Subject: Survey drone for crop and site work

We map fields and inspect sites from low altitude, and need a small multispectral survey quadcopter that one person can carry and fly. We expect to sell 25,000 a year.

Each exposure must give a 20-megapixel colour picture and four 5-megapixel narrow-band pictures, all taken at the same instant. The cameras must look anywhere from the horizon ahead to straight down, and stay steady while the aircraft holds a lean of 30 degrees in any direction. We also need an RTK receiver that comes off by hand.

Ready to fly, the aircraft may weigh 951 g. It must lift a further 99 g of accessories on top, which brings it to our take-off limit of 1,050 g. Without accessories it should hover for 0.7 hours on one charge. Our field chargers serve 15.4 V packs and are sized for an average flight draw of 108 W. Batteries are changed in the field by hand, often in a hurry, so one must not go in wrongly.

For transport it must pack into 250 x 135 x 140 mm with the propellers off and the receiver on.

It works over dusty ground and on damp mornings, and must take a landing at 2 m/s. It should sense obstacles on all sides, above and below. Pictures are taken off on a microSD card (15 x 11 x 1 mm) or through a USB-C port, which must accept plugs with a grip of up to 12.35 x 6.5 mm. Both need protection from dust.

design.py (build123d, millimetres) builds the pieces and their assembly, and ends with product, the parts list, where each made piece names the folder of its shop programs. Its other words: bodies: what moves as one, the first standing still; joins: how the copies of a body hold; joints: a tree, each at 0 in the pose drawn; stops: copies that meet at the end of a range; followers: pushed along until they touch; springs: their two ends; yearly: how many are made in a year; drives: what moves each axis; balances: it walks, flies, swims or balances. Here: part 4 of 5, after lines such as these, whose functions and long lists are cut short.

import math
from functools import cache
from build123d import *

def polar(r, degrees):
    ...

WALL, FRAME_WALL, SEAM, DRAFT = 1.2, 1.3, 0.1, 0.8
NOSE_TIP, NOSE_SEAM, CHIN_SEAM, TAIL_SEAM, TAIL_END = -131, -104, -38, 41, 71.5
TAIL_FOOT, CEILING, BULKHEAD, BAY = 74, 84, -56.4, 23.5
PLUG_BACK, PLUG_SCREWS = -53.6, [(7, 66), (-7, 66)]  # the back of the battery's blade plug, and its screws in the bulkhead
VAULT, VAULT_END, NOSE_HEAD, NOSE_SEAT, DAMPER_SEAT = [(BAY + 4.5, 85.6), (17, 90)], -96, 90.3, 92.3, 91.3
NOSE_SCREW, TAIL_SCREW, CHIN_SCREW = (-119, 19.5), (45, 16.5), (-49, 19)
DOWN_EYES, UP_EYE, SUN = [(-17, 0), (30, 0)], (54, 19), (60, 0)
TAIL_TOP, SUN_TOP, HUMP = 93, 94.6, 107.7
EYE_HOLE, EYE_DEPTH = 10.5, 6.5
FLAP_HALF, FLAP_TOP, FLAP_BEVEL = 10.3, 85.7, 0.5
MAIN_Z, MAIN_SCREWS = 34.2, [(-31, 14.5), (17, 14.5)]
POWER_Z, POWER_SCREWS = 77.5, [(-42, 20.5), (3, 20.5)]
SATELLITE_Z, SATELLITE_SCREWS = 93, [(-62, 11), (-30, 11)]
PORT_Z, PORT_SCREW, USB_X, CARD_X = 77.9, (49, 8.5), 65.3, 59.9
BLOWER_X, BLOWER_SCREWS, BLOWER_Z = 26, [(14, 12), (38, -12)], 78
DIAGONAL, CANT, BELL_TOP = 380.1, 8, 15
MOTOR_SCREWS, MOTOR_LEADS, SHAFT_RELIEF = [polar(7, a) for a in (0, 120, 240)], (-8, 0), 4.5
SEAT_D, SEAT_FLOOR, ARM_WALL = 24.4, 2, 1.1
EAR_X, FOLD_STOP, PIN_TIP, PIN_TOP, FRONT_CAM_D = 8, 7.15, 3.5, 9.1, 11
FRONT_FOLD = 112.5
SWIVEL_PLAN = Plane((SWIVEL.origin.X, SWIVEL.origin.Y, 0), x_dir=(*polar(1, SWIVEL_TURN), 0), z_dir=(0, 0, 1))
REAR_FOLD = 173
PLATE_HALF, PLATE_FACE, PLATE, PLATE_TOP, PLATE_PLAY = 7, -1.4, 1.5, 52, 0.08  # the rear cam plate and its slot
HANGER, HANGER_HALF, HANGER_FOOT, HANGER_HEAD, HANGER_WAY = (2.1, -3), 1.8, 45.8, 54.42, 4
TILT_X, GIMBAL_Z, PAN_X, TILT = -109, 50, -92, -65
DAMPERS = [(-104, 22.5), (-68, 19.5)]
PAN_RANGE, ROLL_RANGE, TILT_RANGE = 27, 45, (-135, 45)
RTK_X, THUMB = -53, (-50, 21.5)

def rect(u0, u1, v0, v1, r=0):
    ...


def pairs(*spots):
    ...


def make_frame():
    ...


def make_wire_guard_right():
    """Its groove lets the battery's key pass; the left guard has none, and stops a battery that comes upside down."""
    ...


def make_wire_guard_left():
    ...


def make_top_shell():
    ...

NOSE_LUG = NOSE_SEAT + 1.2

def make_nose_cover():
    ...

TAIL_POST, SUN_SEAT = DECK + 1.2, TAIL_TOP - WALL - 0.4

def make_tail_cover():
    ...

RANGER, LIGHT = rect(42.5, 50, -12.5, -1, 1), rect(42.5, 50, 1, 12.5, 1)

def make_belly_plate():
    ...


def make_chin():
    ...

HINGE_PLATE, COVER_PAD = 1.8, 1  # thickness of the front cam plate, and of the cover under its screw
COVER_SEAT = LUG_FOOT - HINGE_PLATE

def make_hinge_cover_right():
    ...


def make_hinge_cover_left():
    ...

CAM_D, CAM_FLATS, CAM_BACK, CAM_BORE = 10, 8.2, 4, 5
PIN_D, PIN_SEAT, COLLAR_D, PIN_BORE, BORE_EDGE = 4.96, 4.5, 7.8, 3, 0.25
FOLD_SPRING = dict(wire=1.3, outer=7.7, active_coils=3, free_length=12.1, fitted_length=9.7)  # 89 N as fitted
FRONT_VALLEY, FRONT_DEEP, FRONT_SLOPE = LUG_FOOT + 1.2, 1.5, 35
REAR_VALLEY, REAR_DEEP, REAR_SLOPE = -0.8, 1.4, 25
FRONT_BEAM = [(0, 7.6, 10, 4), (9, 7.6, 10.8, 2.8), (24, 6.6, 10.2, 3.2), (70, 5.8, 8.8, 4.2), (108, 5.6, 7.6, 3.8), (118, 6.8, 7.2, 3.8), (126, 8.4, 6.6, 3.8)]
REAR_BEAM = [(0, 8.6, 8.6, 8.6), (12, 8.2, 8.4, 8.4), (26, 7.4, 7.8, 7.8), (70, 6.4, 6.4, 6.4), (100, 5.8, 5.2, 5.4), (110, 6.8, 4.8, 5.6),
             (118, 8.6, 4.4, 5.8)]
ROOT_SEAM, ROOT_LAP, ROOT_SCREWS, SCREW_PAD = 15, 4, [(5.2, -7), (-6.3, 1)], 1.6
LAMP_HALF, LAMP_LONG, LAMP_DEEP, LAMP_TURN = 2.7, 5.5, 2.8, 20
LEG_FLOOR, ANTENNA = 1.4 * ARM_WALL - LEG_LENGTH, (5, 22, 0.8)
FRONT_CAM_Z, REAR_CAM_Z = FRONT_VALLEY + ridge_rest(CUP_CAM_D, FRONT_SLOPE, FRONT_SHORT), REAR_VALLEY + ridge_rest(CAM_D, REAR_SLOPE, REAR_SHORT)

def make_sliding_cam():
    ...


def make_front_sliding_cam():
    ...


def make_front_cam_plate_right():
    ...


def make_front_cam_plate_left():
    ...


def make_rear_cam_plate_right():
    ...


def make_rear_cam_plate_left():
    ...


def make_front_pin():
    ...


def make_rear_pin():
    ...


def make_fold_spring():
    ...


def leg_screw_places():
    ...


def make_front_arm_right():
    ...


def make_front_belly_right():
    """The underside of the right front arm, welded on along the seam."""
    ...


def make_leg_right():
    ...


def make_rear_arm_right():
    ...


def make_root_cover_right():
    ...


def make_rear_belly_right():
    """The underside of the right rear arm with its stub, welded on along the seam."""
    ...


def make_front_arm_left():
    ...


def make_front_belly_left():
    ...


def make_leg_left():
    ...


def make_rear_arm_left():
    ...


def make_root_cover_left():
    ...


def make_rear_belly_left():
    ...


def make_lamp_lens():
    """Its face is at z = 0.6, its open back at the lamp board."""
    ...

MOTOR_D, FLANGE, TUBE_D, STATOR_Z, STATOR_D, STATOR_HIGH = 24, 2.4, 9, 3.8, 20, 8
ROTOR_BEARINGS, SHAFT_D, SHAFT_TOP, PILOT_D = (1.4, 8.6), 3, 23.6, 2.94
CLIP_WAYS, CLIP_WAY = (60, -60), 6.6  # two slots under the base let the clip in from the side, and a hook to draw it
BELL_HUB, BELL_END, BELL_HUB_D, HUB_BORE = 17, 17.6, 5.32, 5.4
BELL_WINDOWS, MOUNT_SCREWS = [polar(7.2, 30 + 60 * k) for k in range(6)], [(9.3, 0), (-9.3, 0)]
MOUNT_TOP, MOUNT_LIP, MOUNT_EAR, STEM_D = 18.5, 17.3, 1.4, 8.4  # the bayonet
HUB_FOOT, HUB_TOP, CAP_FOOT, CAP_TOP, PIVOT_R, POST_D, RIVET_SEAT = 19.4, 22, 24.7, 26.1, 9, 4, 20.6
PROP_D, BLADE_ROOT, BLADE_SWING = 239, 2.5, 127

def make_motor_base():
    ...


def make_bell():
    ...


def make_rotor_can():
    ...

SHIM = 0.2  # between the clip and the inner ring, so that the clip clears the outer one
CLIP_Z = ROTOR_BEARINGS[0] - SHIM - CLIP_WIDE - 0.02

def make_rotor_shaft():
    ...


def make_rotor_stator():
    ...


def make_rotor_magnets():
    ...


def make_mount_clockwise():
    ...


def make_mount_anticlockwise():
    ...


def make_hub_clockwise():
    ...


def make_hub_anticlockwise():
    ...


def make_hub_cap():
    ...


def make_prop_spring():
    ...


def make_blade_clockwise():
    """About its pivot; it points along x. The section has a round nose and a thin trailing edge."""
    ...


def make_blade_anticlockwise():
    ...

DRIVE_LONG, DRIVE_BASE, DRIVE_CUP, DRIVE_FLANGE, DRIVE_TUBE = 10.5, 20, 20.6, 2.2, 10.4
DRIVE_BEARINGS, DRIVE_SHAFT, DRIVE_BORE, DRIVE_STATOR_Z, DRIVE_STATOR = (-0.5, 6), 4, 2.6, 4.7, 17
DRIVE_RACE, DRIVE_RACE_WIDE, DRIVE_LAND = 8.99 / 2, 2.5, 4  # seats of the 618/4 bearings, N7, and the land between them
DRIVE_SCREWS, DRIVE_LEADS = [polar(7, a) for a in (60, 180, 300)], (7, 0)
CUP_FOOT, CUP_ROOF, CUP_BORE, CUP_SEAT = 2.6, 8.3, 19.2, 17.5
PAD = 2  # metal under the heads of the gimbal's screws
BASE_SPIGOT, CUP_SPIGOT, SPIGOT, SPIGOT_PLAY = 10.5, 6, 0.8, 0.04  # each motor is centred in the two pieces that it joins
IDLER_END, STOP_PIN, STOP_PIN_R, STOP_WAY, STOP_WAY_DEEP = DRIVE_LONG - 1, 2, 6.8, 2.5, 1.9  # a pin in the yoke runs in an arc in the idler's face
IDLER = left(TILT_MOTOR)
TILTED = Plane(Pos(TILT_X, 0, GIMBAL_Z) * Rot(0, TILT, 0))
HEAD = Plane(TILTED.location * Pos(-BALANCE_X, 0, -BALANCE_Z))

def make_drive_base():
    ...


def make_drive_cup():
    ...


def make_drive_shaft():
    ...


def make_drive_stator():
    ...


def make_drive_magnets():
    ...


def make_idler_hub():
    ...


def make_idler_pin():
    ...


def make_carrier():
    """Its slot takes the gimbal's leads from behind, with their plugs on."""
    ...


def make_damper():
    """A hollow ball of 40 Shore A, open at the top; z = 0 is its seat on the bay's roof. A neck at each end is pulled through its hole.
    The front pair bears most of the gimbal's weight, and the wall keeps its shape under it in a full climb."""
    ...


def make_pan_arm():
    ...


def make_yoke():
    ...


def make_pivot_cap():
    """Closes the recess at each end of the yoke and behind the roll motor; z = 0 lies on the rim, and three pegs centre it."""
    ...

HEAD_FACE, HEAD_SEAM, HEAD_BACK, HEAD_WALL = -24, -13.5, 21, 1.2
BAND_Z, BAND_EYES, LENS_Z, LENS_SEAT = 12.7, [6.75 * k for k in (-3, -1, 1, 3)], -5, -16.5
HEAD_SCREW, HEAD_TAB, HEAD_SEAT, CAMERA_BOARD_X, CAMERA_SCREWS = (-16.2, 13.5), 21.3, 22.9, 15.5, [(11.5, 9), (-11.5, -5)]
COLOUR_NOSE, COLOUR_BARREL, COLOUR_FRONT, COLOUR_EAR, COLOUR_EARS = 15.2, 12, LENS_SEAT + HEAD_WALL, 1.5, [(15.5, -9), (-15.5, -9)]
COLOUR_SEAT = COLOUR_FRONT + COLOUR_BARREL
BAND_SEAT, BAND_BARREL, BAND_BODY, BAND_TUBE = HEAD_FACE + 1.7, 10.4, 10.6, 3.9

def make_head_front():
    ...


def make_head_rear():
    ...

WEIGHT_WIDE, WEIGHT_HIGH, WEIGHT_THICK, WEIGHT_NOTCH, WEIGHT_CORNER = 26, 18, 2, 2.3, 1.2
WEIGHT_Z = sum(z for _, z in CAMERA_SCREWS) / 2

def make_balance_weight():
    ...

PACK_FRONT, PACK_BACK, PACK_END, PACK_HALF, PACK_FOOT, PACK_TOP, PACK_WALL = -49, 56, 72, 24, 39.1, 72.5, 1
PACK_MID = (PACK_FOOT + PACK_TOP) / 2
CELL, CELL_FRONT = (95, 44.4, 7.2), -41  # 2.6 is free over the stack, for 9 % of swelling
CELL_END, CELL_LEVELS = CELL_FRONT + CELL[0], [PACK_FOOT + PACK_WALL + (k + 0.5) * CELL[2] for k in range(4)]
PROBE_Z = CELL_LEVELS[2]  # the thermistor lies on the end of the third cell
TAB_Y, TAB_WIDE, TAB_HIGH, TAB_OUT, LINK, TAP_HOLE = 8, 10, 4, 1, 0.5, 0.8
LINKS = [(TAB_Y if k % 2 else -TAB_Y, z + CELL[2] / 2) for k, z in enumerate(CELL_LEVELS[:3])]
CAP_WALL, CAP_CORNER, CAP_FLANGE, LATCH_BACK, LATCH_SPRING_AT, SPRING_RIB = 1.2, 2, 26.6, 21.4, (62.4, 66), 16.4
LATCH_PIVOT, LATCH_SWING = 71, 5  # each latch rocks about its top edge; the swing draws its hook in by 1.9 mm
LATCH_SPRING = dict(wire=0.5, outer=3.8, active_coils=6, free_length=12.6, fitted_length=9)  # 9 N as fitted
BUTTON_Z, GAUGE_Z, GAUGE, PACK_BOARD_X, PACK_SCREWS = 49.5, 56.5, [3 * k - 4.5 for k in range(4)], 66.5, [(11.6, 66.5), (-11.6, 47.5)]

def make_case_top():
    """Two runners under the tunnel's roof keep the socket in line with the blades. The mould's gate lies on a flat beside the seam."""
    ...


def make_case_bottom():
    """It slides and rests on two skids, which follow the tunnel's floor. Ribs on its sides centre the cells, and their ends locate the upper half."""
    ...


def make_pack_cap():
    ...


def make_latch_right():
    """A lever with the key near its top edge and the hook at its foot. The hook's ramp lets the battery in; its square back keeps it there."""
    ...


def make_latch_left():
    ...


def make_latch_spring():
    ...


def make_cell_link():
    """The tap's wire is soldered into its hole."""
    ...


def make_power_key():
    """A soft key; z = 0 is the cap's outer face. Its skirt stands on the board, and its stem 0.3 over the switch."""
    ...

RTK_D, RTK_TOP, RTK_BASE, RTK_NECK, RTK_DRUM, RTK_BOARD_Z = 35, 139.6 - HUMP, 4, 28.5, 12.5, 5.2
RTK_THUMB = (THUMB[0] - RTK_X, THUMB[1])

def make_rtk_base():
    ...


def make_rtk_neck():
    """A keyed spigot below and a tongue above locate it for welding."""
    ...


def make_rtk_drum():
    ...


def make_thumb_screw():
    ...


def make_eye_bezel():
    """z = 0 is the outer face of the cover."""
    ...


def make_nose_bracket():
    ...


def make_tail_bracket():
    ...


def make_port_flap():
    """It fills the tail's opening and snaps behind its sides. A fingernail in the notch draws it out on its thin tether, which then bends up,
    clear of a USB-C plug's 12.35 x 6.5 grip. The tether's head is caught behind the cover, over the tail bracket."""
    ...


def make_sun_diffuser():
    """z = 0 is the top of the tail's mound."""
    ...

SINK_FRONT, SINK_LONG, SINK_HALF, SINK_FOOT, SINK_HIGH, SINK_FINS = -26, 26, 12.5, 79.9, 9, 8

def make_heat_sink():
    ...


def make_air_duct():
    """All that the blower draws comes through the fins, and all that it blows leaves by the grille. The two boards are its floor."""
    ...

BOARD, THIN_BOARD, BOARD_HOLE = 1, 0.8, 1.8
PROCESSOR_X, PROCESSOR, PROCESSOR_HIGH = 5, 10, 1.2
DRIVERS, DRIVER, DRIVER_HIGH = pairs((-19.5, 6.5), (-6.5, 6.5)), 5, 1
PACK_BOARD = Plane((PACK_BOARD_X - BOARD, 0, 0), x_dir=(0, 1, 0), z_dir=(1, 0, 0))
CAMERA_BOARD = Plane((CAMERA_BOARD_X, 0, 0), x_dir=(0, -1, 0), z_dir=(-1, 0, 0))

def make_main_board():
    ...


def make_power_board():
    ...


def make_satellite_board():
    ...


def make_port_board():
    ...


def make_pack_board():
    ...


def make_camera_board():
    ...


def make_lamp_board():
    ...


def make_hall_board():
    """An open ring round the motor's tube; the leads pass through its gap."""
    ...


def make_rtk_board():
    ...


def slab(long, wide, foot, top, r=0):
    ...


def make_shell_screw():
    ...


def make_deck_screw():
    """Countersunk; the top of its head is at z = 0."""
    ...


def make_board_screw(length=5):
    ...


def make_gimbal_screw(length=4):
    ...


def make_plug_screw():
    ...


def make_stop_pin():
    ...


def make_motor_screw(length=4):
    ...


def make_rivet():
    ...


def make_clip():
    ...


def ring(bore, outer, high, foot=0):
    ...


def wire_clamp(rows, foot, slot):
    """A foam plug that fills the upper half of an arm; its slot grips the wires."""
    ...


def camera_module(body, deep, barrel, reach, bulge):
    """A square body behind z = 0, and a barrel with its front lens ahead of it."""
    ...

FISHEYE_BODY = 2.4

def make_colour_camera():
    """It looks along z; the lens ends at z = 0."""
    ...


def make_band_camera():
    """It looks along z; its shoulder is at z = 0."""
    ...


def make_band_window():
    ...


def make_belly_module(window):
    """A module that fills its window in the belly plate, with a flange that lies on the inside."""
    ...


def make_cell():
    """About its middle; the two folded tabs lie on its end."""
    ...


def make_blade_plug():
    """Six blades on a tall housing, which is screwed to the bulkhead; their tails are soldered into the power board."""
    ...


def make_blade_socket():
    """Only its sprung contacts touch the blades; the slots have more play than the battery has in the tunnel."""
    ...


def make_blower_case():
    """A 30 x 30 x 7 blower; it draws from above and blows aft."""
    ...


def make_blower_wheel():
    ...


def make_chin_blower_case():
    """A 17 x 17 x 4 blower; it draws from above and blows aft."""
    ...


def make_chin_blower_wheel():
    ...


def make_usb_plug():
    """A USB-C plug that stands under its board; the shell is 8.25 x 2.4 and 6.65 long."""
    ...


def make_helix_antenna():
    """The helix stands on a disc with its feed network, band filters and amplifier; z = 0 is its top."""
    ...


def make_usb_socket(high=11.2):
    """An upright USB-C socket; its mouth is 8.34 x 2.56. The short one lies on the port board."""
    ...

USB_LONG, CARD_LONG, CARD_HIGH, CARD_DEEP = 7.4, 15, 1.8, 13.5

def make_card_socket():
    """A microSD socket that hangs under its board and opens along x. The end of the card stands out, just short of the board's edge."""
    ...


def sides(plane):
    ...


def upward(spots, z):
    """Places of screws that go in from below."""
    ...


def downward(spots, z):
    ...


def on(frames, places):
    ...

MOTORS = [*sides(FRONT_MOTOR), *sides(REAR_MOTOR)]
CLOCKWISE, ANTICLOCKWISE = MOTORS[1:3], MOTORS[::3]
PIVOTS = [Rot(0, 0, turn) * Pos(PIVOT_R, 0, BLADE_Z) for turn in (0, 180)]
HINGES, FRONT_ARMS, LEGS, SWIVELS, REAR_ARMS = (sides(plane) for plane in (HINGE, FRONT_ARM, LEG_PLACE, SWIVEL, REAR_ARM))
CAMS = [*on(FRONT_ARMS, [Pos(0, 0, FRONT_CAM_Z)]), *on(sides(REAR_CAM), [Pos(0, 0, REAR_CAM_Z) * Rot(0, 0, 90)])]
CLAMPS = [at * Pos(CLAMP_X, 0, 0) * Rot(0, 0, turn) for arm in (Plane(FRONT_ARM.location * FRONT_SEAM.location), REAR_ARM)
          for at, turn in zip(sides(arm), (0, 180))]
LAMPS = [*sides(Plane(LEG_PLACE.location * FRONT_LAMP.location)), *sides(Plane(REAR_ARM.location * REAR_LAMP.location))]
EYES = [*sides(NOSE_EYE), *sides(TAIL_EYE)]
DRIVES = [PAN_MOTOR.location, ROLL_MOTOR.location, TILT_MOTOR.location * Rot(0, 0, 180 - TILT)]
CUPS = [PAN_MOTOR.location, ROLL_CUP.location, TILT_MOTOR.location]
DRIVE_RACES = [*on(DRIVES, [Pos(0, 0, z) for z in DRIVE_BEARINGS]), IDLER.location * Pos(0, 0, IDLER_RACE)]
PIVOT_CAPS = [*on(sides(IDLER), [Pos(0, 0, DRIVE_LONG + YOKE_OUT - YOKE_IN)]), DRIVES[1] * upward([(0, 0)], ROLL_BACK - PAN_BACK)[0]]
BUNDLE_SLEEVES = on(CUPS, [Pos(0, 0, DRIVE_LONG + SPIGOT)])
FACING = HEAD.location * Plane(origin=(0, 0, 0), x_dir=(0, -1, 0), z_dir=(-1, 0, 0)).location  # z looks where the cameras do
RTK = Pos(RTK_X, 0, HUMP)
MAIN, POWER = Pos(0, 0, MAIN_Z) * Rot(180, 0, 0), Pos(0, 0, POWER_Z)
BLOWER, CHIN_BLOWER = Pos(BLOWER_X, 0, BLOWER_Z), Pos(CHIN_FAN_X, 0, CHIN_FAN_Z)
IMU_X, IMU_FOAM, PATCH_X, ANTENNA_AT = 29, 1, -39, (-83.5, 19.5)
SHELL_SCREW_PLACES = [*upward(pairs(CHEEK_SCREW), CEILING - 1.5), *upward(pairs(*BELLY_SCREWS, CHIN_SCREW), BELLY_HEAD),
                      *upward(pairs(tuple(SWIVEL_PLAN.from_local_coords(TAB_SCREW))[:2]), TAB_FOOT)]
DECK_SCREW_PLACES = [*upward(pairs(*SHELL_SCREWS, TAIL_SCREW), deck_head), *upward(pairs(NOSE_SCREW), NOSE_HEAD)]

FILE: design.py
COVER_SCREW_PLACES = on(HINGES, upward([(EAR_X, 0)], COVER_SEAT - COVER_PAD))
BOARD_SCREW_PLACES = [*upward(pairs(*MAIN_SCREWS), MAIN_Z - BOARD), *downward(pairs(*POWER_SCREWS), POWER_Z + BOARD),
                      *upward(pairs(*SATELLITE_SCREWS), SATELLITE_Z), *downward(pairs(PORT_SCREW), PORT_Z + BOARD),
                      *downward(BLOWER_SCREWS, BLOWER_Z + 1)]
ARM_SCREW_PLACES = [*on(HINGES, upward([(-EAR_X, 0)], COVER_SEAT)),
                    *on([sides(place)[k] for k in (0, 1) for place in leg_screw_places()], upward([(0, 0)], -SCREW_PAD)),
                    *(at * upward([(x, side * y)], -SCREW_PAD)[0] for at, side in zip(REAR_ARMS, (1, -1)) for x, y in ROOT_SCREWS)]
SHORT_SCREW_PLACES = [*on([PACK_BOARD.location], upward(PACK_SCREWS, 0)),
                      *on([HEAD.location * CAMERA_BOARD.location], downward([(-y, z) for y, z in CAMERA_SCREWS], BOARD))]
GIMBAL_SCREW_PLACES = [*on(DRIVES[:2], upward(DRIVE_SCREWS, -PAD)), *on(CUPS, downward(DRIVE_SCREWS, DRIVE_LONG + PAD)),
                       *on([HEAD.location], downward(pairs(HEAD_SCREW), HEAD_SEAT)),
                       *on([HEAD.location * Plane.YZ.location], downward(COLOUR_EARS, COLOUR_SEAT + COLOUR_EAR))]


if __name__ == "__main__":
    sliding_cam, front_sliding_cam = make_sliding_cam(), make_front_sliding_cam()
    fold_spring, front_pin, rear_pin = make_fold_spring(), make_front_pin(), make_rear_pin()
    motor_base, bell, rotor_can = make_motor_base(), make_bell(), make_rotor_can()
    rotor_shaft, rotor_stator, rotor_magnets = make_rotor_shaft(), make_rotor_stator(), make_rotor_magnets()
    mount_clockwise, mount_anticlockwise = make_mount_clockwise(), make_mount_anticlockwise()
    blade_clockwise, blade_anticlockwise = make_blade_clockwise(), make_blade_anticlockwise()
    hub_clockwise, hub_anticlockwise = make_hub_clockwise(), make_hub_anticlockwise()
    hub_cap, prop_spring, rivet, clip, shim = make_hub_cap(), make_prop_spring(), make_rivet(), make_clip(), ring(SHAFT_D + 0.05, 4.2, SHIM)
    drive_base, drive_cup, drive_shaft = make_drive_base(), make_drive_cup(), make_drive_shaft()
    drive_stator, drive_magnets = make_drive_stator(), make_drive_magnets()
    hall_board, damper, pivot_cap = make_hall_board(), make_damper(), make_pivot_cap()
    lamp_lens, lamp_board, eye_bezel = make_lamp_lens(), make_lamp_board(), make_eye_bezel()
    latch_spring, thumb_screw, insert = make_latch_spring(), make_thumb_screw(), ring(2.5, 3.5, 4, -4)
    rotor_sleeve, drive_sleeve = ring(3.2, 3.56, FLANGE), ring(2, 2.46, DRIVE_FLANGE + PAD, -PAD)
    bundle_sleeve = ring(5.4, CUP_SPIGOT - 0.04, PAD - SPIGOT)
    shaft_liner = ring(2.3, DRIVE_BORE - 0.04, DRIVE_LONG + SPIGOT - DRIVE_BEARINGS[0], DRIVE_BEARINGS[0])
    pin_liner = ring(2.7, PIN_BORE - 0.04, 19.5, PLATE_FACE - PLATE - 0.1)
    plug_screw, hanger_screw, cell_link = make_plug_screw(), make_motor_screw(6), make_cell_link()
    front_clamp, rear_clamp = wire_clamp(FRONT_BEAM, 0, rect(-1.9, -0.5, -1, 5.6)), wire_clamp(REAR_BEAM, -2, rect(1.4, 3.8, -3, 1.2))
    rotor_inner, rotor_outer = ring(3, 4.3, 3), ring(4.35, 7, 3)
    drive_inner, drive_outer = ring(4, 5.4, DRIVE_RACE_WIDE), ring(5.45, 9, DRIVE_RACE_WIDE)
    fisheye, stereo_camera, band_camera = camera_module(7, FISHEYE_BODY, 8.2, 4.9, 1.9), camera_module(8.6, 1.7, 7, 1.7, 0.7), make_band_camera()
    cell, driver, antenna = make_cell(), slab(DRIVER, DRIVER, 0, DRIVER_HIGH), slab(ANTENNA[1], ANTENNA[0], 0, ANTENNA[2])
    shell_screw, deck_screw, board_screw, short_screw = make_shell_screw(), make_deck_screw(), make_board_screw(), make_board_screw(4)
    cover_screw, gimbal_screw, mount_screw, motor_screw = make_board_screw(6), make_gimbal_screw(), make_gimbal_screw(3), make_motor_screw()

    assembly = Compound(children=[
        # hull
        Pos() * make_frame(),  # Frame-1
        Pos() * make_top_shell(),  # Top shell-1
        Pos() * make_nose_cover(),  # Nose cover-1
        Pos() * make_tail_cover(),  # Tail cover-1
        Pos() * make_belly_plate(),  # Belly plate-1
        Pos() * make_chin(),  # Chin-1
        Pos() * make_hinge_cover_right(),  # Hinge cover right-1
        Pos() * make_hinge_cover_left(),  # Hinge cover left-1
        Pos() * make_nose_bracket(),  # Nose bracket-1
        Pos() * make_tail_bracket(),  # Tail bracket-1
        Pos() * make_port_flap(),  # Port flap-1
        Pos() * make_wire_guard_right(),  # Wire guard right-1
        Pos() * make_wire_guard_left(),  # Wire guard left-1
        Pos(*SUN, SUN_TOP) * make_sun_diffuser(),  # Sun diffuser-1
        *[at * eye_bezel for at in EYES],  # Eye bezel
        *[at * insert for at in downward(pairs(THUMB), HUMP)],  # Insert
        *[at * shell_screw for at in SHELL_SCREW_PLACES],  # Shell screw
        *[at * deck_screw for at in DECK_SCREW_PLACES],  # Deck screw
        # boards, cooling and sensors
        MAIN * make_main_board(),  # Main board-1
        MAIN * Pos(PROCESSOR_X, 0, BOARD) * slab(PROCESSOR, PROCESSOR, 0, PROCESSOR_HIGH),  # Processor-1
        MAIN * Pos(PROCESSOR_X, 0, BOARD + PROCESSOR_HIGH) * slab(PROCESSOR, PROCESSOR, 0, 1),  # Processor pad-1
        Pos(IMU_X, 0, MAIN_Z) * slab(12, 12, 0, IMU_FOAM),  # Inertial foam-1
        Pos(IMU_X, 0, MAIN_Z + IMU_FOAM) * slab(13, 13, 0, 1.8, 1),  # Inertial module-1
        POWER * make_power_board(),  # Power board-1
        *[at * driver for at in downward(DRIVERS, POWER_Z + BOARD)],  # Motor driver
        Pos(SINK_FRONT + SINK_LONG / 2, 0, SINK_FOOT) * slab(20, 20, -0.4, 0),  # Driver pad-1
        Pos(SINK_FRONT, 0, SINK_FOOT) * make_heat_sink(),  # Heat sink-1
        BLOWER * make_blower_case(),  # Blower case-1
        BLOWER * make_blower_wheel(),  # Blower wheel-1
        CHIN_BLOWER * make_chin_blower_case(),  # Chin blower case-1
        CHIN_BLOWER * make_chin_blower_wheel(),  # Chin blower wheel-1
        Pos() * make_air_duct(),  # Air duct-1
        Pos() * make_blade_plug(),  # Blade plug-1
        *[Plane.YZ.location * at * plug_screw for at in upward(PLUG_SCREWS, BULKHEAD)],  # Plug screw
        Pos(NOSE_SCREW[0], 0, NOSE_LUG) * slab(5, 10, 0, 1.6, 0.5),  # Compass-1
        Pos(0, 0, SATELLITE_Z) * make_satellite_board(),  # Satellite board-1
        Pos(PATCH_X, 0, SATELLITE_Z + BOARD) * slab(15, 15, 0, 4, 1.5),  # Patch antenna-1
        Pos(RTK_X, 0, SATELLITE_Z + BOARD) * make_usb_socket(),  # Accessory socket-1
        Pos(0, 0, PORT_Z) * make_port_board(),  # Port board-1
        Pos(USB_X - USB_LONG / 2, 0, PORT_Z + BOARD + 1.6) * Rot(0, 90, 0) * make_usb_socket(USB_LONG),  # USB socket-1
        Pos(CARD_X, 0, PORT_Z - CARD_HIGH) * make_card_socket(),  # Card socket-1
        Pos(*SUN, SUN_SEAT) * slab(8, 12, -2, 0, 1),  # Sunlight sensor-1
        *[at * Pos(0, 0, FISHEYE_BODY - EYE_DEPTH) * fisheye for at in EYES],  # Fisheye camera
        *[at * stereo_camera for at in [*downward(pairs(UP_EYE), TAIL_TOP - 3.2), *upward(DOWN_EYES, 31.1)]],  # Stereo camera
        Pos() * make_belly_module(RANGER),  # Ranger-1
        Pos() * make_belly_module(LIGHT),  # Landing light-1
        *[at * antenna for at in [*on(LEGS, [Pos(0, 0, LEG_FLOOR + ANTENNA[1] / 2) * Rot(0, 90, 0)]), *downward(pairs(ANTENNA_AT), CEILING)]],  # Antenna
        *[at * board_screw for at in BOARD_SCREW_PLACES],  # Board screw
        # arms
        FRONT_ARMS[0] * make_front_arm_right(),  # Front arm right-1
        FRONT_ARMS[1] * make_front_arm_left(),  # Front arm left-1
        FRONT_ARMS[0] * make_front_belly_right(),  # Front underside right-1
        FRONT_ARMS[1] * make_front_belly_left(),  # Front underside left-1
        LEGS[0] * make_leg_right(),  # Leg right-1
        LEGS[1] * make_leg_left(),  # Leg left-1
        REAR_ARMS[0] * make_rear_arm_right(),  # Rear arm right-1
        REAR_ARMS[1] * make_rear_arm_left(),  # Rear arm left-1
        REAR_ARMS[0] * make_rear_belly_right(),  # Rear underside right-1
        REAR_ARMS[1] * make_rear_belly_left(),  # Rear underside left-1
        REAR_ARMS[0] * make_root_cover_right(),  # Root cover right-1
        REAR_ARMS[1] * make_root_cover_left(),  # Root cover left-1
        HINGES[0] * make_front_cam_plate_right(),  # Front cam plate right-1
        HINGES[1] * make_front_cam_plate_left(),  # Front cam plate left-1
        SWIVELS[0] * make_rear_cam_plate_right(),  # Rear cam plate right-1
        SWIVELS[1] * make_rear_cam_plate_left(),  # Rear cam plate left-1
        *[at * hanger_screw for at in downward(pairs(tuple(SWIVEL_PLAN.from_local_coords(HANGER))[:2]), HANGER_HEAD)],  # Hanger screw
        *[at * front_pin for at in HINGES],  # Front pin
        *[at * rear_pin for at in SWIVELS],  # Rear pin
        *[at * pin_liner for at in SWIVELS],  # Pin liner
        *[at * front_sliding_cam for at in CAMS[:2]],  # Front sliding cam
        *[at * sliding_cam for at in CAMS[2:]],  # Sliding cam
        *[at * Pos(0, 0, CAM_BACK) * fold_spring for at in CAMS],  # Fold spring
        *[at * front_clamp for at in CLAMPS[:2]],  # Front wire clamp
        *[at * rear_clamp for at in CLAMPS[2:]],  # Rear wire clamp
        *[at * lamp_lens for at in LAMPS],  # Lamp lens
        *[at * Pos(0, 0, 0.6 - LAMP_DEEP - THIN_BOARD) * lamp_board for at in LAMPS],  # Lamp board
        *[at * board_screw for at in ARM_SCREW_PLACES],  # Arm screw
        *[at * cover_screw for at in COVER_SCREW_PLACES],  # Cover screw
        *[at * short_screw for at in SHORT_SCREW_PLACES],  # Short screw
        # rotors
        *[at * motor_base for at in MOTORS],  # Motor base
        *[at * Pos(*MOTOR_LEADS, 0) * rotor_sleeve for at in MOTORS],  # Rotor lead sleeve
        *[at * Pos(0, 0, STATOR_Z) * rotor_stator for at in MOTORS],  # Rotor stator
        *[at * rotor_outer for at in on(MOTORS, [Pos(0, 0, z) for z in ROTOR_BEARINGS])],  # Rotor bearing outer
        *[at * rotor_inner for at in on(MOTORS, [Pos(0, 0, z) for z in ROTOR_BEARINGS])],  # Rotor bearing inner
        *[at * rotor_shaft for at in MOTORS],  # Rotor shaft
        *[at * Pos(0, 0, ROTOR_BEARINGS[0] - SHIM) * shim for at in MOTORS],  # Shaft shim
        *[at * Pos(0, 0, CLIP_Z) * Rot(0, 0, CLIP_WAYS[0] + 180) * clip for at in MOTORS],  # Shaft clip
        *[at * bell for at in MOTORS],  # Bell
        *[at * rotor_can for at in MOTORS],  # Rotor can
        *[at * Pos(0, 0, STATOR_Z) * rotor_magnets for at in MOTORS],  # Rotor magnets
        *[at * motor_screw for at in on(MOTORS, upward(MOTOR_SCREWS, -SEAT_FLOOR))],  # Motor screw
        *[at * mount_clockwise for at in CLOCKWISE],  # Mount clockwise
        *[at * mount_anticlockwise for at in ANTICLOCKWISE],  # Mount anticlockwise
        *[at * mount_screw for at in on(MOTORS, downward(MOUNT_SCREWS, BELL_TOP + MOUNT_EAR))],  # Mount screw
        *[at * Pos(0, 0, BELL_HUB) * prop_spring for at in MOTORS],  # Prop spring
        *[at * hub_clockwise for at in CLOCKWISE],  # Hub clockwise
        *[at * hub_anticlockwise for at in ANTICLOCKWISE],  # Hub anticlockwise
        *[at * hub_cap for at in MOTORS],  # Hub cap
        *[at * rivet for at in on(MOTORS, downward([(PIVOT_R, 0), (-PIVOT_R, 0)], CAP_TOP))],  # Rivet
        *[at * blade_clockwise for at in on(CLOCKWISE, PIVOTS)],  # Blade clockwise
        *[at * blade_anticlockwise for at in on(ANTICLOCKWISE, PIVOTS)],  # Blade anticlockwise
        # gimbal
        Pos() * make_carrier(),  # Carrier-1
        *[at * damper for at in downward(pairs(*DAMPERS), DAMPER_SEAT)],  # Damper
        Pos() * make_pan_arm(),  # Pan arm-1
        Pos() * make_yoke(),  # Yoke-1
        *[at * drive_base for at in DRIVES],  # Drive base
        *[at * Pos(*DRIVE_LEADS, 0) * drive_sleeve for at in DRIVES],  # Drive lead sleeve
        *[at * Pos(0, 0, DRIVE_FLANGE) * hall_board for at in DRIVES],  # Hall board
        *[at * Pos(0, 0, DRIVE_STATOR_Z) * drive_stator for at in DRIVES],  # Drive stator
        *[at * drive_outer for at in DRIVE_RACES],  # Drive bearing outer
        *[at * drive_inner for at in DRIVE_RACES],  # Drive bearing inner
        *[at * drive_shaft for at in CUPS],  # Drive shaft
        *[at * shaft_liner for at in DRIVES],  # Shaft liner
        *[at * drive_cup for at in CUPS],  # Drive cup
        *[at * Pos(0, 0, CUP_ROOF - 4) * drive_magnets for at in CUPS],  # Drive magnets
        IDLER.location * Rot(0, 0, TILT) * make_idler_hub(),  # Idler hub-1
        IDLER.location * make_idler_pin(),  # Idler pin-1
        IDLER.location * Pos(-STOP_PIN_R, 0, IDLER_END - STOP_WAY_DEEP + 0.3) * make_stop_pin(),  # Stop pin-1
        *[at * bundle_sleeve for at in BUNDLE_SLEEVES],  # Bundle sleeve
        *[at * pivot_cap for at in PIVOT_CAPS],  # Pivot cap
        *[at * gimbal_screw for at in GIMBAL_SCREW_PLACES],  # Gimbal screw
        HEAD.location * make_head_front(),  # Head front-1
        HEAD.location * make_head_rear(),  # Head rear-1
        HEAD.location * Plane.YZ.location * Pos(0, WEIGHT_Z, HEAD_BACK - HEAD_WALL - WEIGHT_THICK) * make_balance_weight(),  # Balance weight-1
        HEAD.location * CAMERA_BOARD.location * make_camera_board(),  # Camera board-1
        FACING * Pos(0, LENS_Z, -COLOUR_FRONT) * make_colour_camera(),  # Colour camera-1
        *[FACING * Pos(y, BAND_Z, -BAND_SEAT) * band_camera for y in BAND_EYES],  # Band camera
        FACING * Pos(0, 0, -HEAD_FACE - 0.6) * make_band_window(),  # Band window-1
        FACING * Pos(0, LENS_Z, -LENS_SEAT) * slab(21.6, 12.4, 0, 0.6, 1),  # Lens window-1
        # battery
        Pos() * make_case_bottom(),  # Case bottom-1
        Pos() * make_case_top(),  # Case top-1
        *[Pos(CELL_FRONT + CELL[0] / 2, 0, z) * Rot(180 * (k % 2), 0, 0) * cell for k, z in enumerate(CELL_LEVELS)],  # Cell

        *[Plane.YZ.location * at * cell_link for at in downward(LINKS, CELL_END + TAB_OUT)],  # Cell link
        Pos(CELL_FRONT - 1, 0, PACK_MID - 1.2) * Rot(0, 90, 0) * slab(26, 40, 0, 1),  # Cell cushion-1
        Pos(CELL_END, 0, PROBE_Z) * Rot(0, 90, 0) * slab(4, 3, 0, 0.5),  # Cell thermistor-1
        Pos() * make_blade_socket(),  # Blade socket-1
        Pos() * make_pack_cap(),  # Pack cap-1
        PACK_BOARD.location * make_pack_board(),  # Pack board-1
        Pos(PACK_END, 0, BUTTON_Z) * Rot(0, 90, 0) * make_power_key(),  # Power key-1
        Pos() * make_latch_right(),  # Latch right-1
        Pos() * make_latch_left(),  # Latch left-1
        *[Pos(LATCH_SPRING_AT[0], side * (SPRING_RIB + 0.05), LATCH_SPRING_AT[1]) * Rot(-90 * side, 0, 0) * latch_spring for side in (1, -1)],  # Latch spring
        # RTK module
        RTK * make_rtk_base(),  # RTK base-1
        RTK * make_rtk_neck(),  # RTK neck-1
        RTK * make_rtk_drum(),  # RTK drum-1
        RTK * Pos(0, 0, RTK_BOARD_Z) * make_rtk_board(),  # RTK board-1
        RTK * Pos(0, 0, RTK_BOARD_Z) * make_usb_plug(),  # RTK plug-1
        RTK * Pos(0, 0, RTK_TOP - WALL) * make_helix_antenna(),  # Helix antenna-1
        *[RTK * at * thumb_screw for at in downward(pairs(RTK_THUMB), 0)],  # Thumb screw
    ])


# ---------------------------------------------------------------- the product

GREY, DARK, BLACK, BLADE_GREY = "#5f636b plastic", "#3a3d43 paint", "#17181b plastic", "#45484d plastic"
NYLON, BLEND, ALLOY, DIE_CAST, CAM_STEEL = "PA6-GF30", "PC-ABS", "aluminium 6061-T6", "aluminium A380", "alloy steel 42CrMo4"
CORNERS = ["front right", "front left", "rear right", "rear left"]
HANDS = ["anticlockwise", "clockwise", "clockwise", "anticlockwise"]
AXES = ["pan", "roll", "tilt"]


def made(material, finish, *names, **words):
    return {name: {"folder": name.lower().replace(" ", "_"), "material": material, "finish": finish, **words} for name in names}


def bought(what, material, finish, grams, *names):
    return {name: {"bought": what, "material": material, "finish": finish, "grams": grams} for name in names}


def handed(*names):
    return [f"{name} {side}" for name in names for side in ("right", "left")]


def some(name, first, count=1):
    return [f"{name}-{k}" for k in range(first, first + count)]


def each(n, *names):
    return [f"{name}-{n}" for name in names]


def xyz(v):
    return [round(c, 4) for c in Vector(v)]


def spot(at, *local):
    return xyz((at * Pos(*local)).position)


def way(at, *local):
    return xyz((at * Pos(*(local or (0, 0, 1)))).position - at.position)


def put(names, source=None, travel=None, **words):
    step = {"put": [names] if isinstance(names, str) else names, **words}
    return {**step, "from": source, "travel": travel} if source else step


def group(name, *steps):
    return {"group": name, "steps": list(steps)}


def drive_in(name, places, first, count, travel=12):
    """Screws that go in along their own axes."""
    return [put(f"{name}-{k}", way(places[k - 1]), travel) for k in range(first, first + count)]


UP, DOWN, FORE, AFT = [0, 0, 1], [0, 0, -1], [-1, 0, 0], [1, 0, 0]

PIECES = {
    **made(NYLON, GREY, "Frame", *handed("Front arm", "Front underside", "Rear arm", "Rear underside", "Root cover")),
    **made(BLEND, GREY, "Top shell", "Nose cover", "Tail cover", "Chin", *handed("Hinge cover", "Leg"), "RTK base", "RTK neck", "RTK drum"),
    **made(BLEND, "#3a3d43 plastic", "Pivot cap"), **made(BLEND, BLACK, "Eye bezel", "Air duct", *handed("Wire guard")),
    **made("magnesium AZ91D", "#565a61 paint", "Belly plate"), **made(DIE_CAST, "aluminium", "Nose bracket", "Tail bracket"),
    **made(DIE_CAST, DARK, "Pan arm", "Yoke"), **made(DIE_CAST, "#25272b paint", "Head front", "Head rear"),
    **made("TPU", "#4a4d53 plastic", "Port flap"), **made("silicone", "black rubber", "Damper"), **made("silicone", "#4a4d53 plastic", "Power key"),
    **made("PC", "white plastic", "Sun diffuser"), **made("PC", "clear", "Lamp lens"),
    **made("PC V0", "#4a4d53 plastic", "Case top", "Case bottom", "Pack cap", *handed("Latch")),
    **made(NYLON, BLACK, "Carrier", "Mount clockwise", "Mount anticlockwise", "Hub clockwise", "Hub anticlockwise", "Hub cap"),
    **made(NYLON, BLADE_GREY, "Blade clockwise", "Blade anticlockwise"),
    **made(CAM_STEEL, "steel", *handed("Front cam plate", "Rear cam plate"), "Front sliding cam", "Sliding cam", "Rear pin"),
    **made("stainless steel 303", "stainless steel", "Front pin", "Drive shaft", "Idler pin"),
    **made("stainless steel 420", "stainless steel", "Rotor shaft"),
    **made("spring steel", "steel", "Fold spring"), **made("stainless steel 304", "stainless steel", "Prop spring", "Latch spring", "Balance weight"),
    **made(ALLOY, "#222327 anodised", "Motor base", "Bell", "Drive base"), **made(ALLOY, "#4a4d53 anodised", "Thumb screw"),
    **made("aluminium 6063-T6", "aluminium", "Heat sink"), **made("copper", "copper", "Cell link"),
    **made("free-cutting steel 11SMnPb30", "#1c1d20 paint", "Rotor can", "Drive cup", "Idler hub"),
    **made("FR4", "green", "Main board", "Power board", "Satellite board", "Port board", "Pack board", "Camera board", "Hall board", "RTK board"),
    **made("FR4", "black", "Lamp board"),
    "Shell screw": {"bought": "TAPPING 2x6", "finish": "blackened steel"}, "Deck screw": {"bought": "WOOD 2x8", "finish": "blackened steel"},
    "Board screw": {"bought": "TAPPING 1.6x5"}, "Arm screw": {"bought": "TAPPING 1.6x5", "finish": "blackened steel"},
    "Short screw": {"bought": "TAPPING 1.6x4"}, "Cover screw": {"bought": "TAPPING 1.6x6", "finish": "blackened steel"},
    # the machine screws come with a thread-locking patch
    "Gimbal screw": {"bought": "ISO7045 M1.6x4", "finish": "blackened steel"}, "Mount screw": {"bought": "ISO7045 M1.6x3", "finish": "blackened steel"},
    "Motor screw": {"bought": "ISO4762 M2x4"}, "Rivet": {"bought": "RIVET 2x5.5"}, "Shaft clip": {"bought": "DIN6799 2.3"},
    "Hanger screw": {"bought": "ISO4762 M2x6", "finish": "blackened steel"},
    "Plug screw": {"bought": "ISO7045 M2x6", "finish": "blackened steel"}, "Stop pin": {"bought": "ISO2338 2x5"}, "Insert": {"bought": "INSERT M2.5x4"},
    "Rotor bearing outer": {"bought": "BEARING 683"}, "Rotor bearing inner": {"bought": "BEARING 683"},
    **bought("shim washer 3 x 4.2 x 0.2", "stainless steel", "stainless steel", 0.01, "Shaft shim"),
    **bought("ball bearing 618/4, 4 x 9 x 2.5", "bearing steel", "steel", 0.48, "Drive bearing outer"),
    **bought("ball bearing 618/4, 4 x 9 x 2.5", "bearing steel", "steel", 0.18, "Drive bearing inner"),
    **bought("frameless brushless motor 2008, 12 slots and 14 poles, 15.4 V 8 A", "copper", "copper", 13, "Rotor stator"),
    **bought("frameless brushless motor 2008, 12 slots and 14 poles, 15.4 V 8 A", "neodymium", "steel", 4, "Rotor magnets"),
    **bought("frameless gimbal motor 1703, 12 slots and 14 poles, 5 V 0.8 A", "copper", "copper", 2.2, "Drive stator"),
    **bought("frameless gimbal motor 1703, 12 slots and 14 poles, 5 V 0.8 A", "neodymium", "steel", 1.4, "Drive magnets"),
    **bought("insulating sleeve, bore 3.2", "PVC", BLACK, 0.01, "Rotor lead sleeve"),
    **bought("insulating sleeve, bore 2", "PVC", BLACK, 0.01, "Drive lead sleeve"),
    **bought("insulating sleeve, bore 5.4", "PVC", BLACK, 0.01, "Bundle sleeve"),
    **bought("thin-wall sleeve, bore 2.3", "polyimide", "#b5651d plastic", 0.02, "Shaft liner"),
    **bought("thin-wall sleeve, bore 2.7", "polyimide", "#b5651d plastic", 0.03, "Pin liner"),
    **bought("film thermistor NTC 10k", "polyimide", "#b5651d plastic", 0.02, "Cell thermistor"),
    **bought("lithium polymer pouch cell 724495, 3.85 V 5 Ah", "lithium polymer, with nickel-plated copper tabs", "aluminium", 72, "Cell"),
    **bought("self-adhesive foam cable clamp", "foam", "black rubber", 0.05, "Front wire clamp", "Rear wire clamp"),
    **bought("foam tape 40 x 26 x 1", "foam", "black rubber", 0.15, "Cell cushion"),
    **bought("battery blade plug, 6 pole, 30 A", "PBT and copper", BLACK, 3.5, "Blade plug"),
    **bought("battery blade socket with mounting ears, 6 pole, 30 A", "PBT and copper", BLACK, 1.9, "Blade socket"),
    **bought("radial fan with brushless motor 30 x 30 x 7, 5 V 0.6 W", "PBT", BLACK, 3.5, "Blower case"),
    **bought("radial fan with brushless motor 30 x 30 x 7, 5 V 0.6 W", "PBT", BLACK, 1.5, "Blower wheel"),
    **bought("radial fan with brushless motor 17 x 17 x 4, 5 V 0.3 W, 14 l/min", "PBT", BLACK, 1.1, "Chin blower case"),
    **bought("radial fan with brushless motor 17 x 17 x 4, 5 V 0.3 W, 14 l/min", "PBT", BLACK, 0.4, "Chin blower wheel"),
    **bought("flight and vision processor with radio and stacked DRAM, BGA 10 x 10, 4 W", "silicon", BLACK, 0.3, "Processor"),
    **bought("three-phase motor driver with a current output for each phase, QFN 5 x 5, 24 V 8 A", "silicon", BLACK, 0.07, "Motor driver"),
    **bought("thermal pad 10 x 10 x 1, 6 W/mK", "silicone", "#7fa6c9 plastic", 0.2, "Processor pad"),
    **bought("thermal adhesive pad 20 x 20 x 0.4", "silicone", "#7fa6c9 plastic", 0.4, "Driver pad"),
    **bought("damping foam tape 12 x 12 x 1", "foam", "black rubber", 0.05, "Inertial foam"),
    **bought("inertial module with barometer, SPI with data-ready line, 3.3 V", "aluminium", "aluminium", 1, "Inertial module"),
    **bought("three-axis compass module, 3.3 V", "FR4", "green", 0.2, "Compass"),
    **bought("GNSS patch antenna 15 x 15 x 4", "ceramic", "#c9b48a plastic", 4, "Patch antenna"),
    **bought("active GNSS helix antenna 24 x 18, two bands, with filters and 28 dB amplifier, 3.3 V 15 mA", "polyimide and copper", "copper", 4,
             "Helix antenna"),
    **bought("printed antenna 2.4 and 5.8 GHz, 22 x 5", "FR4", BLACK, 0.3, "Antenna"),
    **bought("USB-C socket, upright", "stainless steel", "stainless steel", 0.7, "Accessory socket"),
    **bought("USB-C socket, lying, surface mount", "stainless steel", "stainless steel", 0.5, "USB socket"),
    **bought("microSD socket, push-push, surface mount, 15 x 14 x 1.8", "stainless steel", "stainless steel", 0.6, "Card socket"),
    **bought("USB-C plug, upright, surface mount", "stainless steel", "stainless steel", 0.9, "RTK plug"),
    **bought("four-band sunlight sensor module, 3.3 V", "FR4", BLACK, 0.4, "Sunlight sensor"),
    **bought("fisheye camera module with clock, frame sync and enable inputs, 3.3 V", "glass and PC", "#0c0d10 plastic", 1, "Fisheye camera"),
    **bought("stereo camera module with clock, frame sync and enable inputs, 3.3 V", "glass and PC", "#0c0d10 plastic", 0.4, "Stereo camera"),
    **bought("infrared time-of-flight ranger module, 3.3 V", "PC", "#1a1214 plastic", 0.6, "Ranger"),
    **bought("LED landing light module, 5 V 1 W", "PC", "#d8d8d0 plastic", 0.6, "Landing light"),
    **bought("camera module 20 MP 4/3 with lens, shutter and two mounting ears, 3.3 V", "glass and aluminium", "#0c0d10 plastic", 26, "Colour camera"),
    **bought("camera module 5 MP with band filter, 3.3 V", "glass and PC", "#b08a70 plastic", 2, "Band camera"),
    **bought("coated glass window 52.4 x 11.6 x 0.6", "glass", "clear", 0.9, "Band window"),
    **bought("coated glass window 21.6 x 12.4 x 0.6", "glass", "clear", 0.4, "Lens window"),
}
PIECES["Blade plug"]["threads"] = [{"male": False, "d": 2, "pitch": 0.4, "from": [PLUG_BACK, y, z], "to": [PACK_FRONT - 0.5, y, z]} for y, z in PLUG_SCREWS]

product = {"name": "Multispectral survey quadcopter", "yearly": 25000, "pieces": PIECES, "balances": True, "bodies": {"frame": []}, "joins": [], "joints": [],
           "stops": [], "followers": [], "springs": [], "drives": []}


def joined(kind, host, *guests):
    product["joins"] += [[guest, host, kind] for guest in guests]


def joint(name, kind, base, copies, at, axis, **words):
    product["bodies"][name] = copies
    product["joints"].append({"name": name, "type": kind, "on": base, "moves": name, "at": at, "axis": axis, **words})


# Hull, boards and sensors
joined("glue", "Nose cover-1", *some("Eye bezel", 1, 2))
joined("glue", "Tail cover-1", *some("Eye bezel", 3, 2), *some("Stereo camera", 1, 2), "Sun diffuser-1", "Sunlight sensor-1")
joined("glue", "Nose bracket-1", *some("Fisheye camera", 1, 2), "Compass-1")
joined("glue", "Tail bracket-1", *some("Fisheye camera", 3, 2))
joined("glue", "Belly plate-1", *some("Stereo camera", 3, 2), "Ranger-1", "Landing light-1")
joined("glue", "Frame-1", *some("Antenna", 3, 2))
joined("snap", "Tail cover-1", "Port flap-1")
joint("port flap", "hinge", "frame", ["Port flap-1"], [TAIL_END - 0.3, 0, FLAP_TOP], [0, -1, 0], range=[0, 120], flexes="Port flap-1")
joined("press", "Top shell-1", *some("Insert", 1, 2))  # knurled, and melted in with a hot tip
joined("solder", "Main board-1", "Processor-1")
joined("glue", "Processor-1", "Processor pad-1")
joined("glue", "Inertial foam-1", "Main board-1", "Inertial module-1")
joined("solder", "Power board-1", *some("Motor driver", 1, 4), "Blade plug-1")
joined("glue", "Driver pad-1", *some("Motor driver", 1, 4), "Heat sink-1")
joined("glue", "Air duct-1", "Heat sink-1", "Blower case-1")
joined("solder", "Satellite board-1", "Patch antenna-1", "Accessory socket-1")
joined("solder", "Port board-1", "USB socket-1", "Card socket-1")
joined("weld", "RTK neck-1", "RTK base-1", "RTK drum-1")
joined("glue", "RTK neck-1", "RTK board-1")
joined("solder", "RTK board-1", "RTK plug-1")
joined("glue", "RTK drum-1", "Helix antenna-1")
joint("blower", "hinge", "frame", ["Blower wheel-1"], spot(BLOWER, 0, 0, 3), UP)
product["drives"].append({"joint": "blower", "by": ["Blower case-1", "Blower wheel-1"], "rated": 0.0002, "peak": 0.0004, "speed": 54000, "brake": False})
joined("glue", "Chin-1", "Chin blower case-1")
joint("chin blower", "hinge", "frame", ["Chin blower wheel-1"], spot(CHIN_BLOWER, 0, 0, 2), UP)
product["drives"].append({"joint": "chin blower", "by": each(1, "Chin blower case", "Chin blower wheel"), "rated": 0.00004, "peak": 0.00008, "speed": 90000,
                          "brake": False})

# Arms, rotors and propellers
arm_steps = []
for k, (corner, hand, motor, cam, lamp) in enumerate(zip(CORNERS, HANDS, MOTORS, CAMS, LAMPS)):
    n, twin, front, side = k + 1, k % 2 + 1, k < 2, corner.split()[1]
    copy = HANDS[:n].count(hand)
    fold, rotor, slide, axis, out = f"{corner} arm", f"{corner} rotor", f"{corner} cam", way(cam), way(cam, 0, 0, -1)
    arm, under, last = (f"{name} {side}-1" for name in (("Front arm", "Front underside", "Leg") if front else ("Rear arm", "Rear underside", "Root cover")))
    end = "Front" if front else "Rear"
    plate, pin, clamp = f"{end} cam plate {side}-1", f"{end} pin-{twin}", f"{end} wire clamp-{twin}"
    base, stator, shaft, clip, bell, can, magnets, spring, shim, cap, coil_spring, lens, lamp_board = each(
        n, "Motor base", "Rotor stator", "Rotor shaft", "Shaft clip", "Bell", "Rotor can", "Rotor magnets", "Prop spring", "Shaft shim", "Hub cap",
        "Fold spring", "Lamp lens", "Lamp board")
    slider = f"{'Front sliding' if front else 'Sliding'} cam-{twin}"
    outer, inner, rivets, mount_screws = (some(name, 2 * n - 1, 2) for name in ("Rotor bearing outer", "Rotor bearing inner", "Rivet", "Mount screw"))
    sleeve, hub = f"Rotor lead sleeve-{n}", f"Hub {hand}-{copy}"
    mount, blades, screws = f"Mount {hand}-{copy}", some(f"Blade {hand}", 2 * copy - 1, 2), some("Motor screw", 3 * n - 2, 3)
    arm_screws = some("Arm screw", 2 * n + 1, 2)
    sign = 1 if side == "right" else -1
    folded = sign * (-FRONT_FOLD if front else REAR_FOLD)

    joint(fold, "hinge", "frame", [arm, under, last, clamp, base, sleeve, stator, lens, lamp_board, *outer, *screws, *arm_screws, *some("Antenna", n, front)],
          spot(cam, 0, 0, 0), axis,
          range=sorted((0, folded)), holds_by=[slider, plate], lifted=True, after={f"rear {side} arm": sign * REAR_FOLD, rotor: -8 * sign} if front else {})
    joint(slide, "slide", fold, [slider], spot(cam, 0, 0, 0), axis,
          range=[-0.2, round(FRONT_VALLEY + FRONT_DEEP - FRONT_CAM_Z if front else REAR_VALLEY + REAR_DEEP - REAR_CAM_Z, 2) + 0.1])
    joint(rotor, "hinge", fold, [shaft, shim, clip, bell, can, magnets, spring, hub, cap, mount, *inner, *rivets, *mount_screws], spot(motor, 0, 0, 0),
          way(motor))
    for j, (blade, pivot) in enumerate(zip(blades, PIVOTS), 1):
        joint(f"{corner} blade {j}", "hinge", rotor, [blade], spot(motor * pivot, 0, 0, 0), way(motor), range=[-BLADE_SWING, BLADE_SWING], holds_by="load")
        product["stops"] += [{"joint": f"{corner} blade {j}", "at": angle, "between": [blade, hub]} for angle in (-BLADE_SWING, BLADE_SWING)]
    product["stops"] += [{"joint": fold, "at": angle, "between": [arm, name]} for angle, name in ((0, "Frame-1"), (folded, "Frame-1" if front else plate))]
    product["followers"].append({"joint": slide, "between": [slider, plate], "toward": -1})
    product["springs"].append({"copy": coil_spring, "from": [slide, spot(cam, 0, 0, CAM_BACK)],
                               "to": ["frame", spot(cam, 0, 0, CAM_BACK + FOLD_SPRING["fitted_length"])]})
    product["drives"].append({"joint": rotor, "by": [stator, magnets], "rated": 0.05, "peak": 0.09, "speed": 48000, "brake": False})
    joined("weld", arm, under)  # ultrasonic; a rear underside covers its motor's screws, so that motor is changed with its arm
    joined("glue", arm, clamp)
    joined("press", plate, pin)
    joined("press", base, *outer)
    joined("glue", base, stator, sleeve)
    joined("press", shaft, bell)
    joined("glue", shaft, *inner)
    joined("press", bell, spring)
    joined("glue", can, bell, magnets)
    joined("snap", mount, hub)  # a bayonet: pushed down against the spring and turned a quarter
    joined("glue", lens, lamp_board, last if front else under)
    if front:
        joined("glue", last, f"Antenna-{n}")
    else:
        joined("weld", last, arm, under)  # the two screws draw it onto the cartridge first
        joined("glue", pin, f"Pin liner-{twin}")

    up, down = way(motor), way(motor, 0, 0, -1)
    frame = FRONT_ARMS[k] if front else REAR_ARMS[k - 2]
    arm_steps += [
        group(f"{corner} bell", put(bell), put(shaft, down, 28), put(can, down, 20), put(magnets, down, 20), put(spring, up, 10), put(mount, up, 12),
              put(mount_screws, up, 12)),
        group(f"{corner} motor", put(base), put(sleeve, down, 5), put([outer[0], inner[0]], down, 10), put([outer[1], inner[1]], up, 10), put(stator, up, 16),
              put(f"@{corner} bell", up, 22), put(shim, down, 5), put(clip, way(motor, *polar(1, CLIP_WAYS[0]), 0), 16)),
        group(f"{corner} cartridge", put(pin), put(coil_spring, out, 25), put(slider, out, 15), put(plate, out, 12),
              *([] if front else [put(f"Pin liner-{twin}", axis, 22)])),
        group(f"{corner} lamp", put(lens), put(lamp_board, way(lamp, 0, 0, -1), 8)),
        group(f"{corner} propeller", put(hub), put(blades, up, 10), put(cap, up, 10), put(rivets, up, 12))]
    fitted = [put(arm), put(f"@{corner} motor", up, 20), put(screws, down, 20), put(clamp, way(frame, 0, 0, -1), 15)]
    if front:
        arm_steps += [group(f"{corner} leg", put(last), put(f"Antenna-{n}", way(LEGS[k]), 50), put(f"@{corner} lamp", way(lamp), 10)),
                      group(fold, *fitted, put(f"@{corner} leg", way(LEGS[k], 0, 0, -1), 15), *drive_in("Arm screw", ARM_SCREW_PLACES, 2 * n + 1, 2, 45),
                            put(under, way(frame, 0, 0, -1), 10))]
    else:
        arm_steps += [group(fold, *fitted, put(under, way(frame, 0, 0, -1), 20), put(f"@{corner} lamp", way(lamp), 10),
                            put(f"@{corner} cartridge", way(frame, 0, 0, -1), 20), put(last, way(frame, 0, 0, -1), 20),
                            *drive_in("Arm screw", ARM_SCREW_PLACES, 2 * n + 1, 2))]

# Gimbal: each motor's base and cup. At power-up each axis finds its two stops, and counts its Hall periods from them. In work the controller tilts from
# -90 to 35 with the full roll, and pans less while the head looks up or is rolled, to keep head and yoke off the cheeks.
bases = [[*each(n, "Drive base", "Drive lead sleeve", "Hall board", "Drive stator"), *some("Drive bearing outer", 2 * n - 1, 2)] for n in (1, 2, 3)]
cups = [[*each(n, "Drive cup", "Drive magnets", "Drive shaft", "Shaft liner"), *some("Drive bearing inner", 2 * n - 1, 2), *some("Gimbal screw", 3 * n + 4, 3)]
        for n in (1, 2, 3)]
joint("pan", "hinge", "frame", ["Pan arm-1", "Pivot cap-3", "Bundle sleeve-1", *cups[0], *bases[1], *some("Gimbal screw", 4, 3)],
      spot(DRIVES[0], 0, 0, 0), UP, range=[-PAN_RANGE, PAN_RANGE])
joint("roll", "hinge", "pan", ["Yoke-1", "Idler pin-1", "Stop pin-1", "Drive bearing inner-7", *some("Pivot cap", 1, 2), *some("Bundle sleeve", 2, 2),
                               *cups[1], *cups[2]], spot(DRIVES[1], 0, 0, 0), AFT, range=[-ROLL_RANGE, ROLL_RANGE])
joint("tilt", "hinge", "roll", [*each(1, "Head front", "Head rear", "Camera board", "Colour camera", "Band window", "Lens window", "Idler hub"),
                                "Balance weight-1", "Drive bearing outer-7", *bases[2], *some("Band camera", 1, 4),
                                *some("Gimbal screw", 16, 4), *some("Short screw", 3, 2)], xyz(TILTED.origin), [0, 1, 0], range=[a - TILT for a in TILT_RANGE])
for name, ends, pair in (("pan", (-PAN_RANGE, PAN_RANGE), ("Pan arm", "Carrier")), ("roll", (-ROLL_RANGE, ROLL_RANGE), ("Yoke", "Pan arm")),
                         ("tilt", [a - TILT for a in TILT_RANGE], ("Idler hub", "Stop pin"))):
    product["stops"] += [{"joint": name, "at": end, "between": each(1, *pair)} for end in ends]
gimbal_steps = []
for n, (name, motor) in enumerate(zip(AXES, DRIVES), 1):
    base, sleeve, hall, stator, cup, magnets, shaft, liner = each(n, "Drive base", "Drive lead sleeve", "Hall board", "Drive stator", "Drive cup",
                                                                  "Drive magnets", "Drive shaft", "Shaft liner")
    outer, inner, up, down = some("Drive bearing outer", 2 * n - 1, 2), some("Drive bearing inner", 2 * n - 1, 2), way(motor), way(motor, 0, 0, -1)
    product["drives"].append({"joint": name, "by": [stator, magnets], "rated": 0.005, "peak": 0.01, "speed": 100, "brake": False})
    joined("glue", base, sleeve, hall, stator)
    joined("press", base, *outer)
    joined("press", shaft, cup)
    joined("glue", shaft, *inner, liner)
    joined("glue", cup, magnets)
    gimbal_steps += [group(f"{name} cup", put(cup), put(shaft, up, 14), put(magnets, down, 10)),
                     group(f"{name} motor", put(base), put(sleeve, down, 5), put(hall, up, 10), put(stator, up, 10), put([outer[0], inner[0]], down, 8),
                           put([outer[1], inner[1]], up, 8), put(f"@{name} cup", up, 14), put(liner, up, 14))]
for name in some("Damper", 1, 4):
    joined("snap", name, "Frame-1", "Carrier-1")
joined("glue", "Yoke-1", *some("Pivot cap", 1, 2), *some("Bundle sleeve", 2, 2))
joined("glue", "Pan arm-1", "Pivot cap-3", "Bundle sleeve-1")
joined("press", "Yoke-1", "Idler pin-1", "Stop pin-1")
joined("glue", "Idler pin-1", "Drive bearing inner-7")
joined("press", "Idler hub-1", "Drive bearing outer-7")
joined("glue", "Head rear-1", "Drive base-3", "Idler hub-1", "Balance weight-1")  # with epoxy
joined("glue", "Head front-1", "Band window-1", "Lens window-1", *some("Band camera", 1, 4))

# Battery: the two latches are pressed in, then it slides out to the tail
joint("battery", "slide", "frame", [*each(1, "Case bottom", "Case top", "Blade socket", "Pack cap", "Pack board", "Power key", "Cell cushion"),
                                    "Cell thermistor-1", *some("Cell", 1, 4), *some("Cell link", 1, 3), *some("Short screw", 1, 2),
                                    *some("Latch spring", 1, 2)],
      [0, 0, PACK_MID], AFT, range=[0, 125], comes_out=True, after={"right latch": LATCH_SWING, "left latch": LATCH_SWING},
      holds_by=["Latch right-1", "Frame-1"])
for n, (side, sign) in enumerate((("right", 1), ("left", -1)), 1):
    x, z = LATCH_SPRING_AT
    joint(f"{side} latch", "hinge", "battery", [f"Latch {side}-1"], [x, sign * LATCH_BACK, LATCH_PIVOT], [-sign, 0, 0], range=[0, LATCH_SWING])
    product["stops"] += [{"joint": f"{side} latch", "at": end, "between": [f"Latch {side}-1", "Pack cap-1"]} for end in (0, LATCH_SWING)]
    product["springs"].append({"copy": f"Latch spring-{n}", "from": ["battery", [x, sign * (SPRING_RIB + 0.05), z]],
                               "to": [f"{side} latch", [x, sign * (SPRING_RIB + 0.05 + LATCH_SPRING["fitted_length"]), z]]})
joined("weld", "Case bottom-1", "Case top-1")
joined("weld", "Pack cap-1", "Case top-1", "Case bottom-1")
joined("glue", "Case bottom-1", "Cell-1", "Blade socket-1")
joined("glue", "Cell-2", "Cell-1", "Cell-3", "Cell cushion-1")
joined("glue", "Cell-3", "Cell-4", "Cell thermistor-1")
joined("press", "Pack cap-1", "Power key-1")
for n, name in enumerate(some("Cell link", 1, 3), 1):
    joined("weld", name, *some("Cell", n, 2))  # by laser, through the link


def eye_steps(*numbers):
    """The fisheyes are bonded to their bracket while its cover is off the aircraft; cover, bracket and cameras then go on and off as one."""
    return [put(f"{name}-{n}", way(EYES[n - 1]), 12) for n in numbers for name in ("Fisheye camera", "Eye bezel")]


AHEAD, BEHIND = way(FACING), way(FACING, 0, 0, -1)
product["order"] = [
    *arm_steps, *gimbal_steps,
    group("camera front", put("Head front-1"), put(some("Band camera", 1, 4), BEHIND, 20), put("Colour camera-1", BEHIND, 20),
          put(some("Gimbal screw", 18, 2), BEHIND, 20), put(["Band window-1", "Lens window-1"], AHEAD, 15)),
    group("idler", put("Idler hub-1"), put(each(7, "Drive bearing outer", "Drive bearing inner"), [0, 1, 0], 8)),
    group("head", put("Head rear-1"), put("Balance weight-1", AHEAD, 45),
          put("Camera board-1", AHEAD, 45), *drive_in("Short screw", SHORT_SCREW_PLACES, 3, 2, 45),
          put("@tilt motor", [0, -1, 0], 15), put("@idler", [0, 1, 0], 15),
          put("@camera front", AHEAD, 35), *drive_in("Gimbal screw", GIMBAL_SCREW_PLACES, 16, 2)),
    group("yoke", put("Yoke-1"), put("Bundle sleeve-2", FORE, 6), put("Bundle sleeve-3", [0, -1, 0], 6), put("@roll motor", AFT, 15),
          put(some("Gimbal screw", 10, 3), FORE, 50), put("@head", path=[[0, SPIGOT + 0.1, 0], [-60, 0, 0]]),
          put(some("Gimbal screw", 13, 3), [0, -1, 0], 12), put(["Idler pin-1", "Stop pin-1"], [0, 1, 0], 12),
          put("Pivot cap-1", [0, 1, 0], 6), put("Pivot cap-2", [0, -1, 0], 6)),
    group("gimbal", put("Pan arm-1"), put("Bundle sleeve-1", DOWN, 6), put("@pan motor", UP, 15),
          put(some("Gimbal screw", 7, 3), DOWN, 15), put("@yoke", FORE, 70), put(some("Gimbal screw", 4, 3), AFT, 12), put("Pivot cap-3", AFT, 6)),
    group("power", put("Power board-1"), put(some("Motor driver", 1, 4), UP, 6), put("Blade plug-1", DOWN, 10), put("Driver pad-1", UP, 6),
          put("Heat sink-1", UP, 6)),
    group("main", put("Main board-1"), put("Processor-1", DOWN, 6), put("Processor pad-1", DOWN, 6), put("Inertial foam-1", UP, 6),
          put("Inertial module-1", UP, 6)),
    group("belly", put("Belly plate-1"), put([*some("Stereo camera", 3, 2), "Ranger-1", "Landing light-1"], UP, 12)),
    group("chin", put("Chin-1"), put(each(1, "Chin blower case", "Chin blower wheel"), UP, 10)),
    group("tail", put("Tail cover-1"), put([*some("Stereo camera", 1, 2), "Sunlight sensor-1"], DOWN, 22), put("Sun diffuser-1", UP, 8),
          put("Port flap-1", DOWN, 16), put("Tail bracket-1", DOWN, 16), *eye_steps(3, 4)),
    group("eyes", put("Nose bracket-1"), put("Compass-1", UP, 6)),
    group("nose", put("Nose cover-1"), put("@eyes", AFT, 22), *eye_steps(1, 2)),
    group("satellite", put("Satellite board-1"), put(["Patch antenna-1", "Accessory socket-1"], UP, 8)),
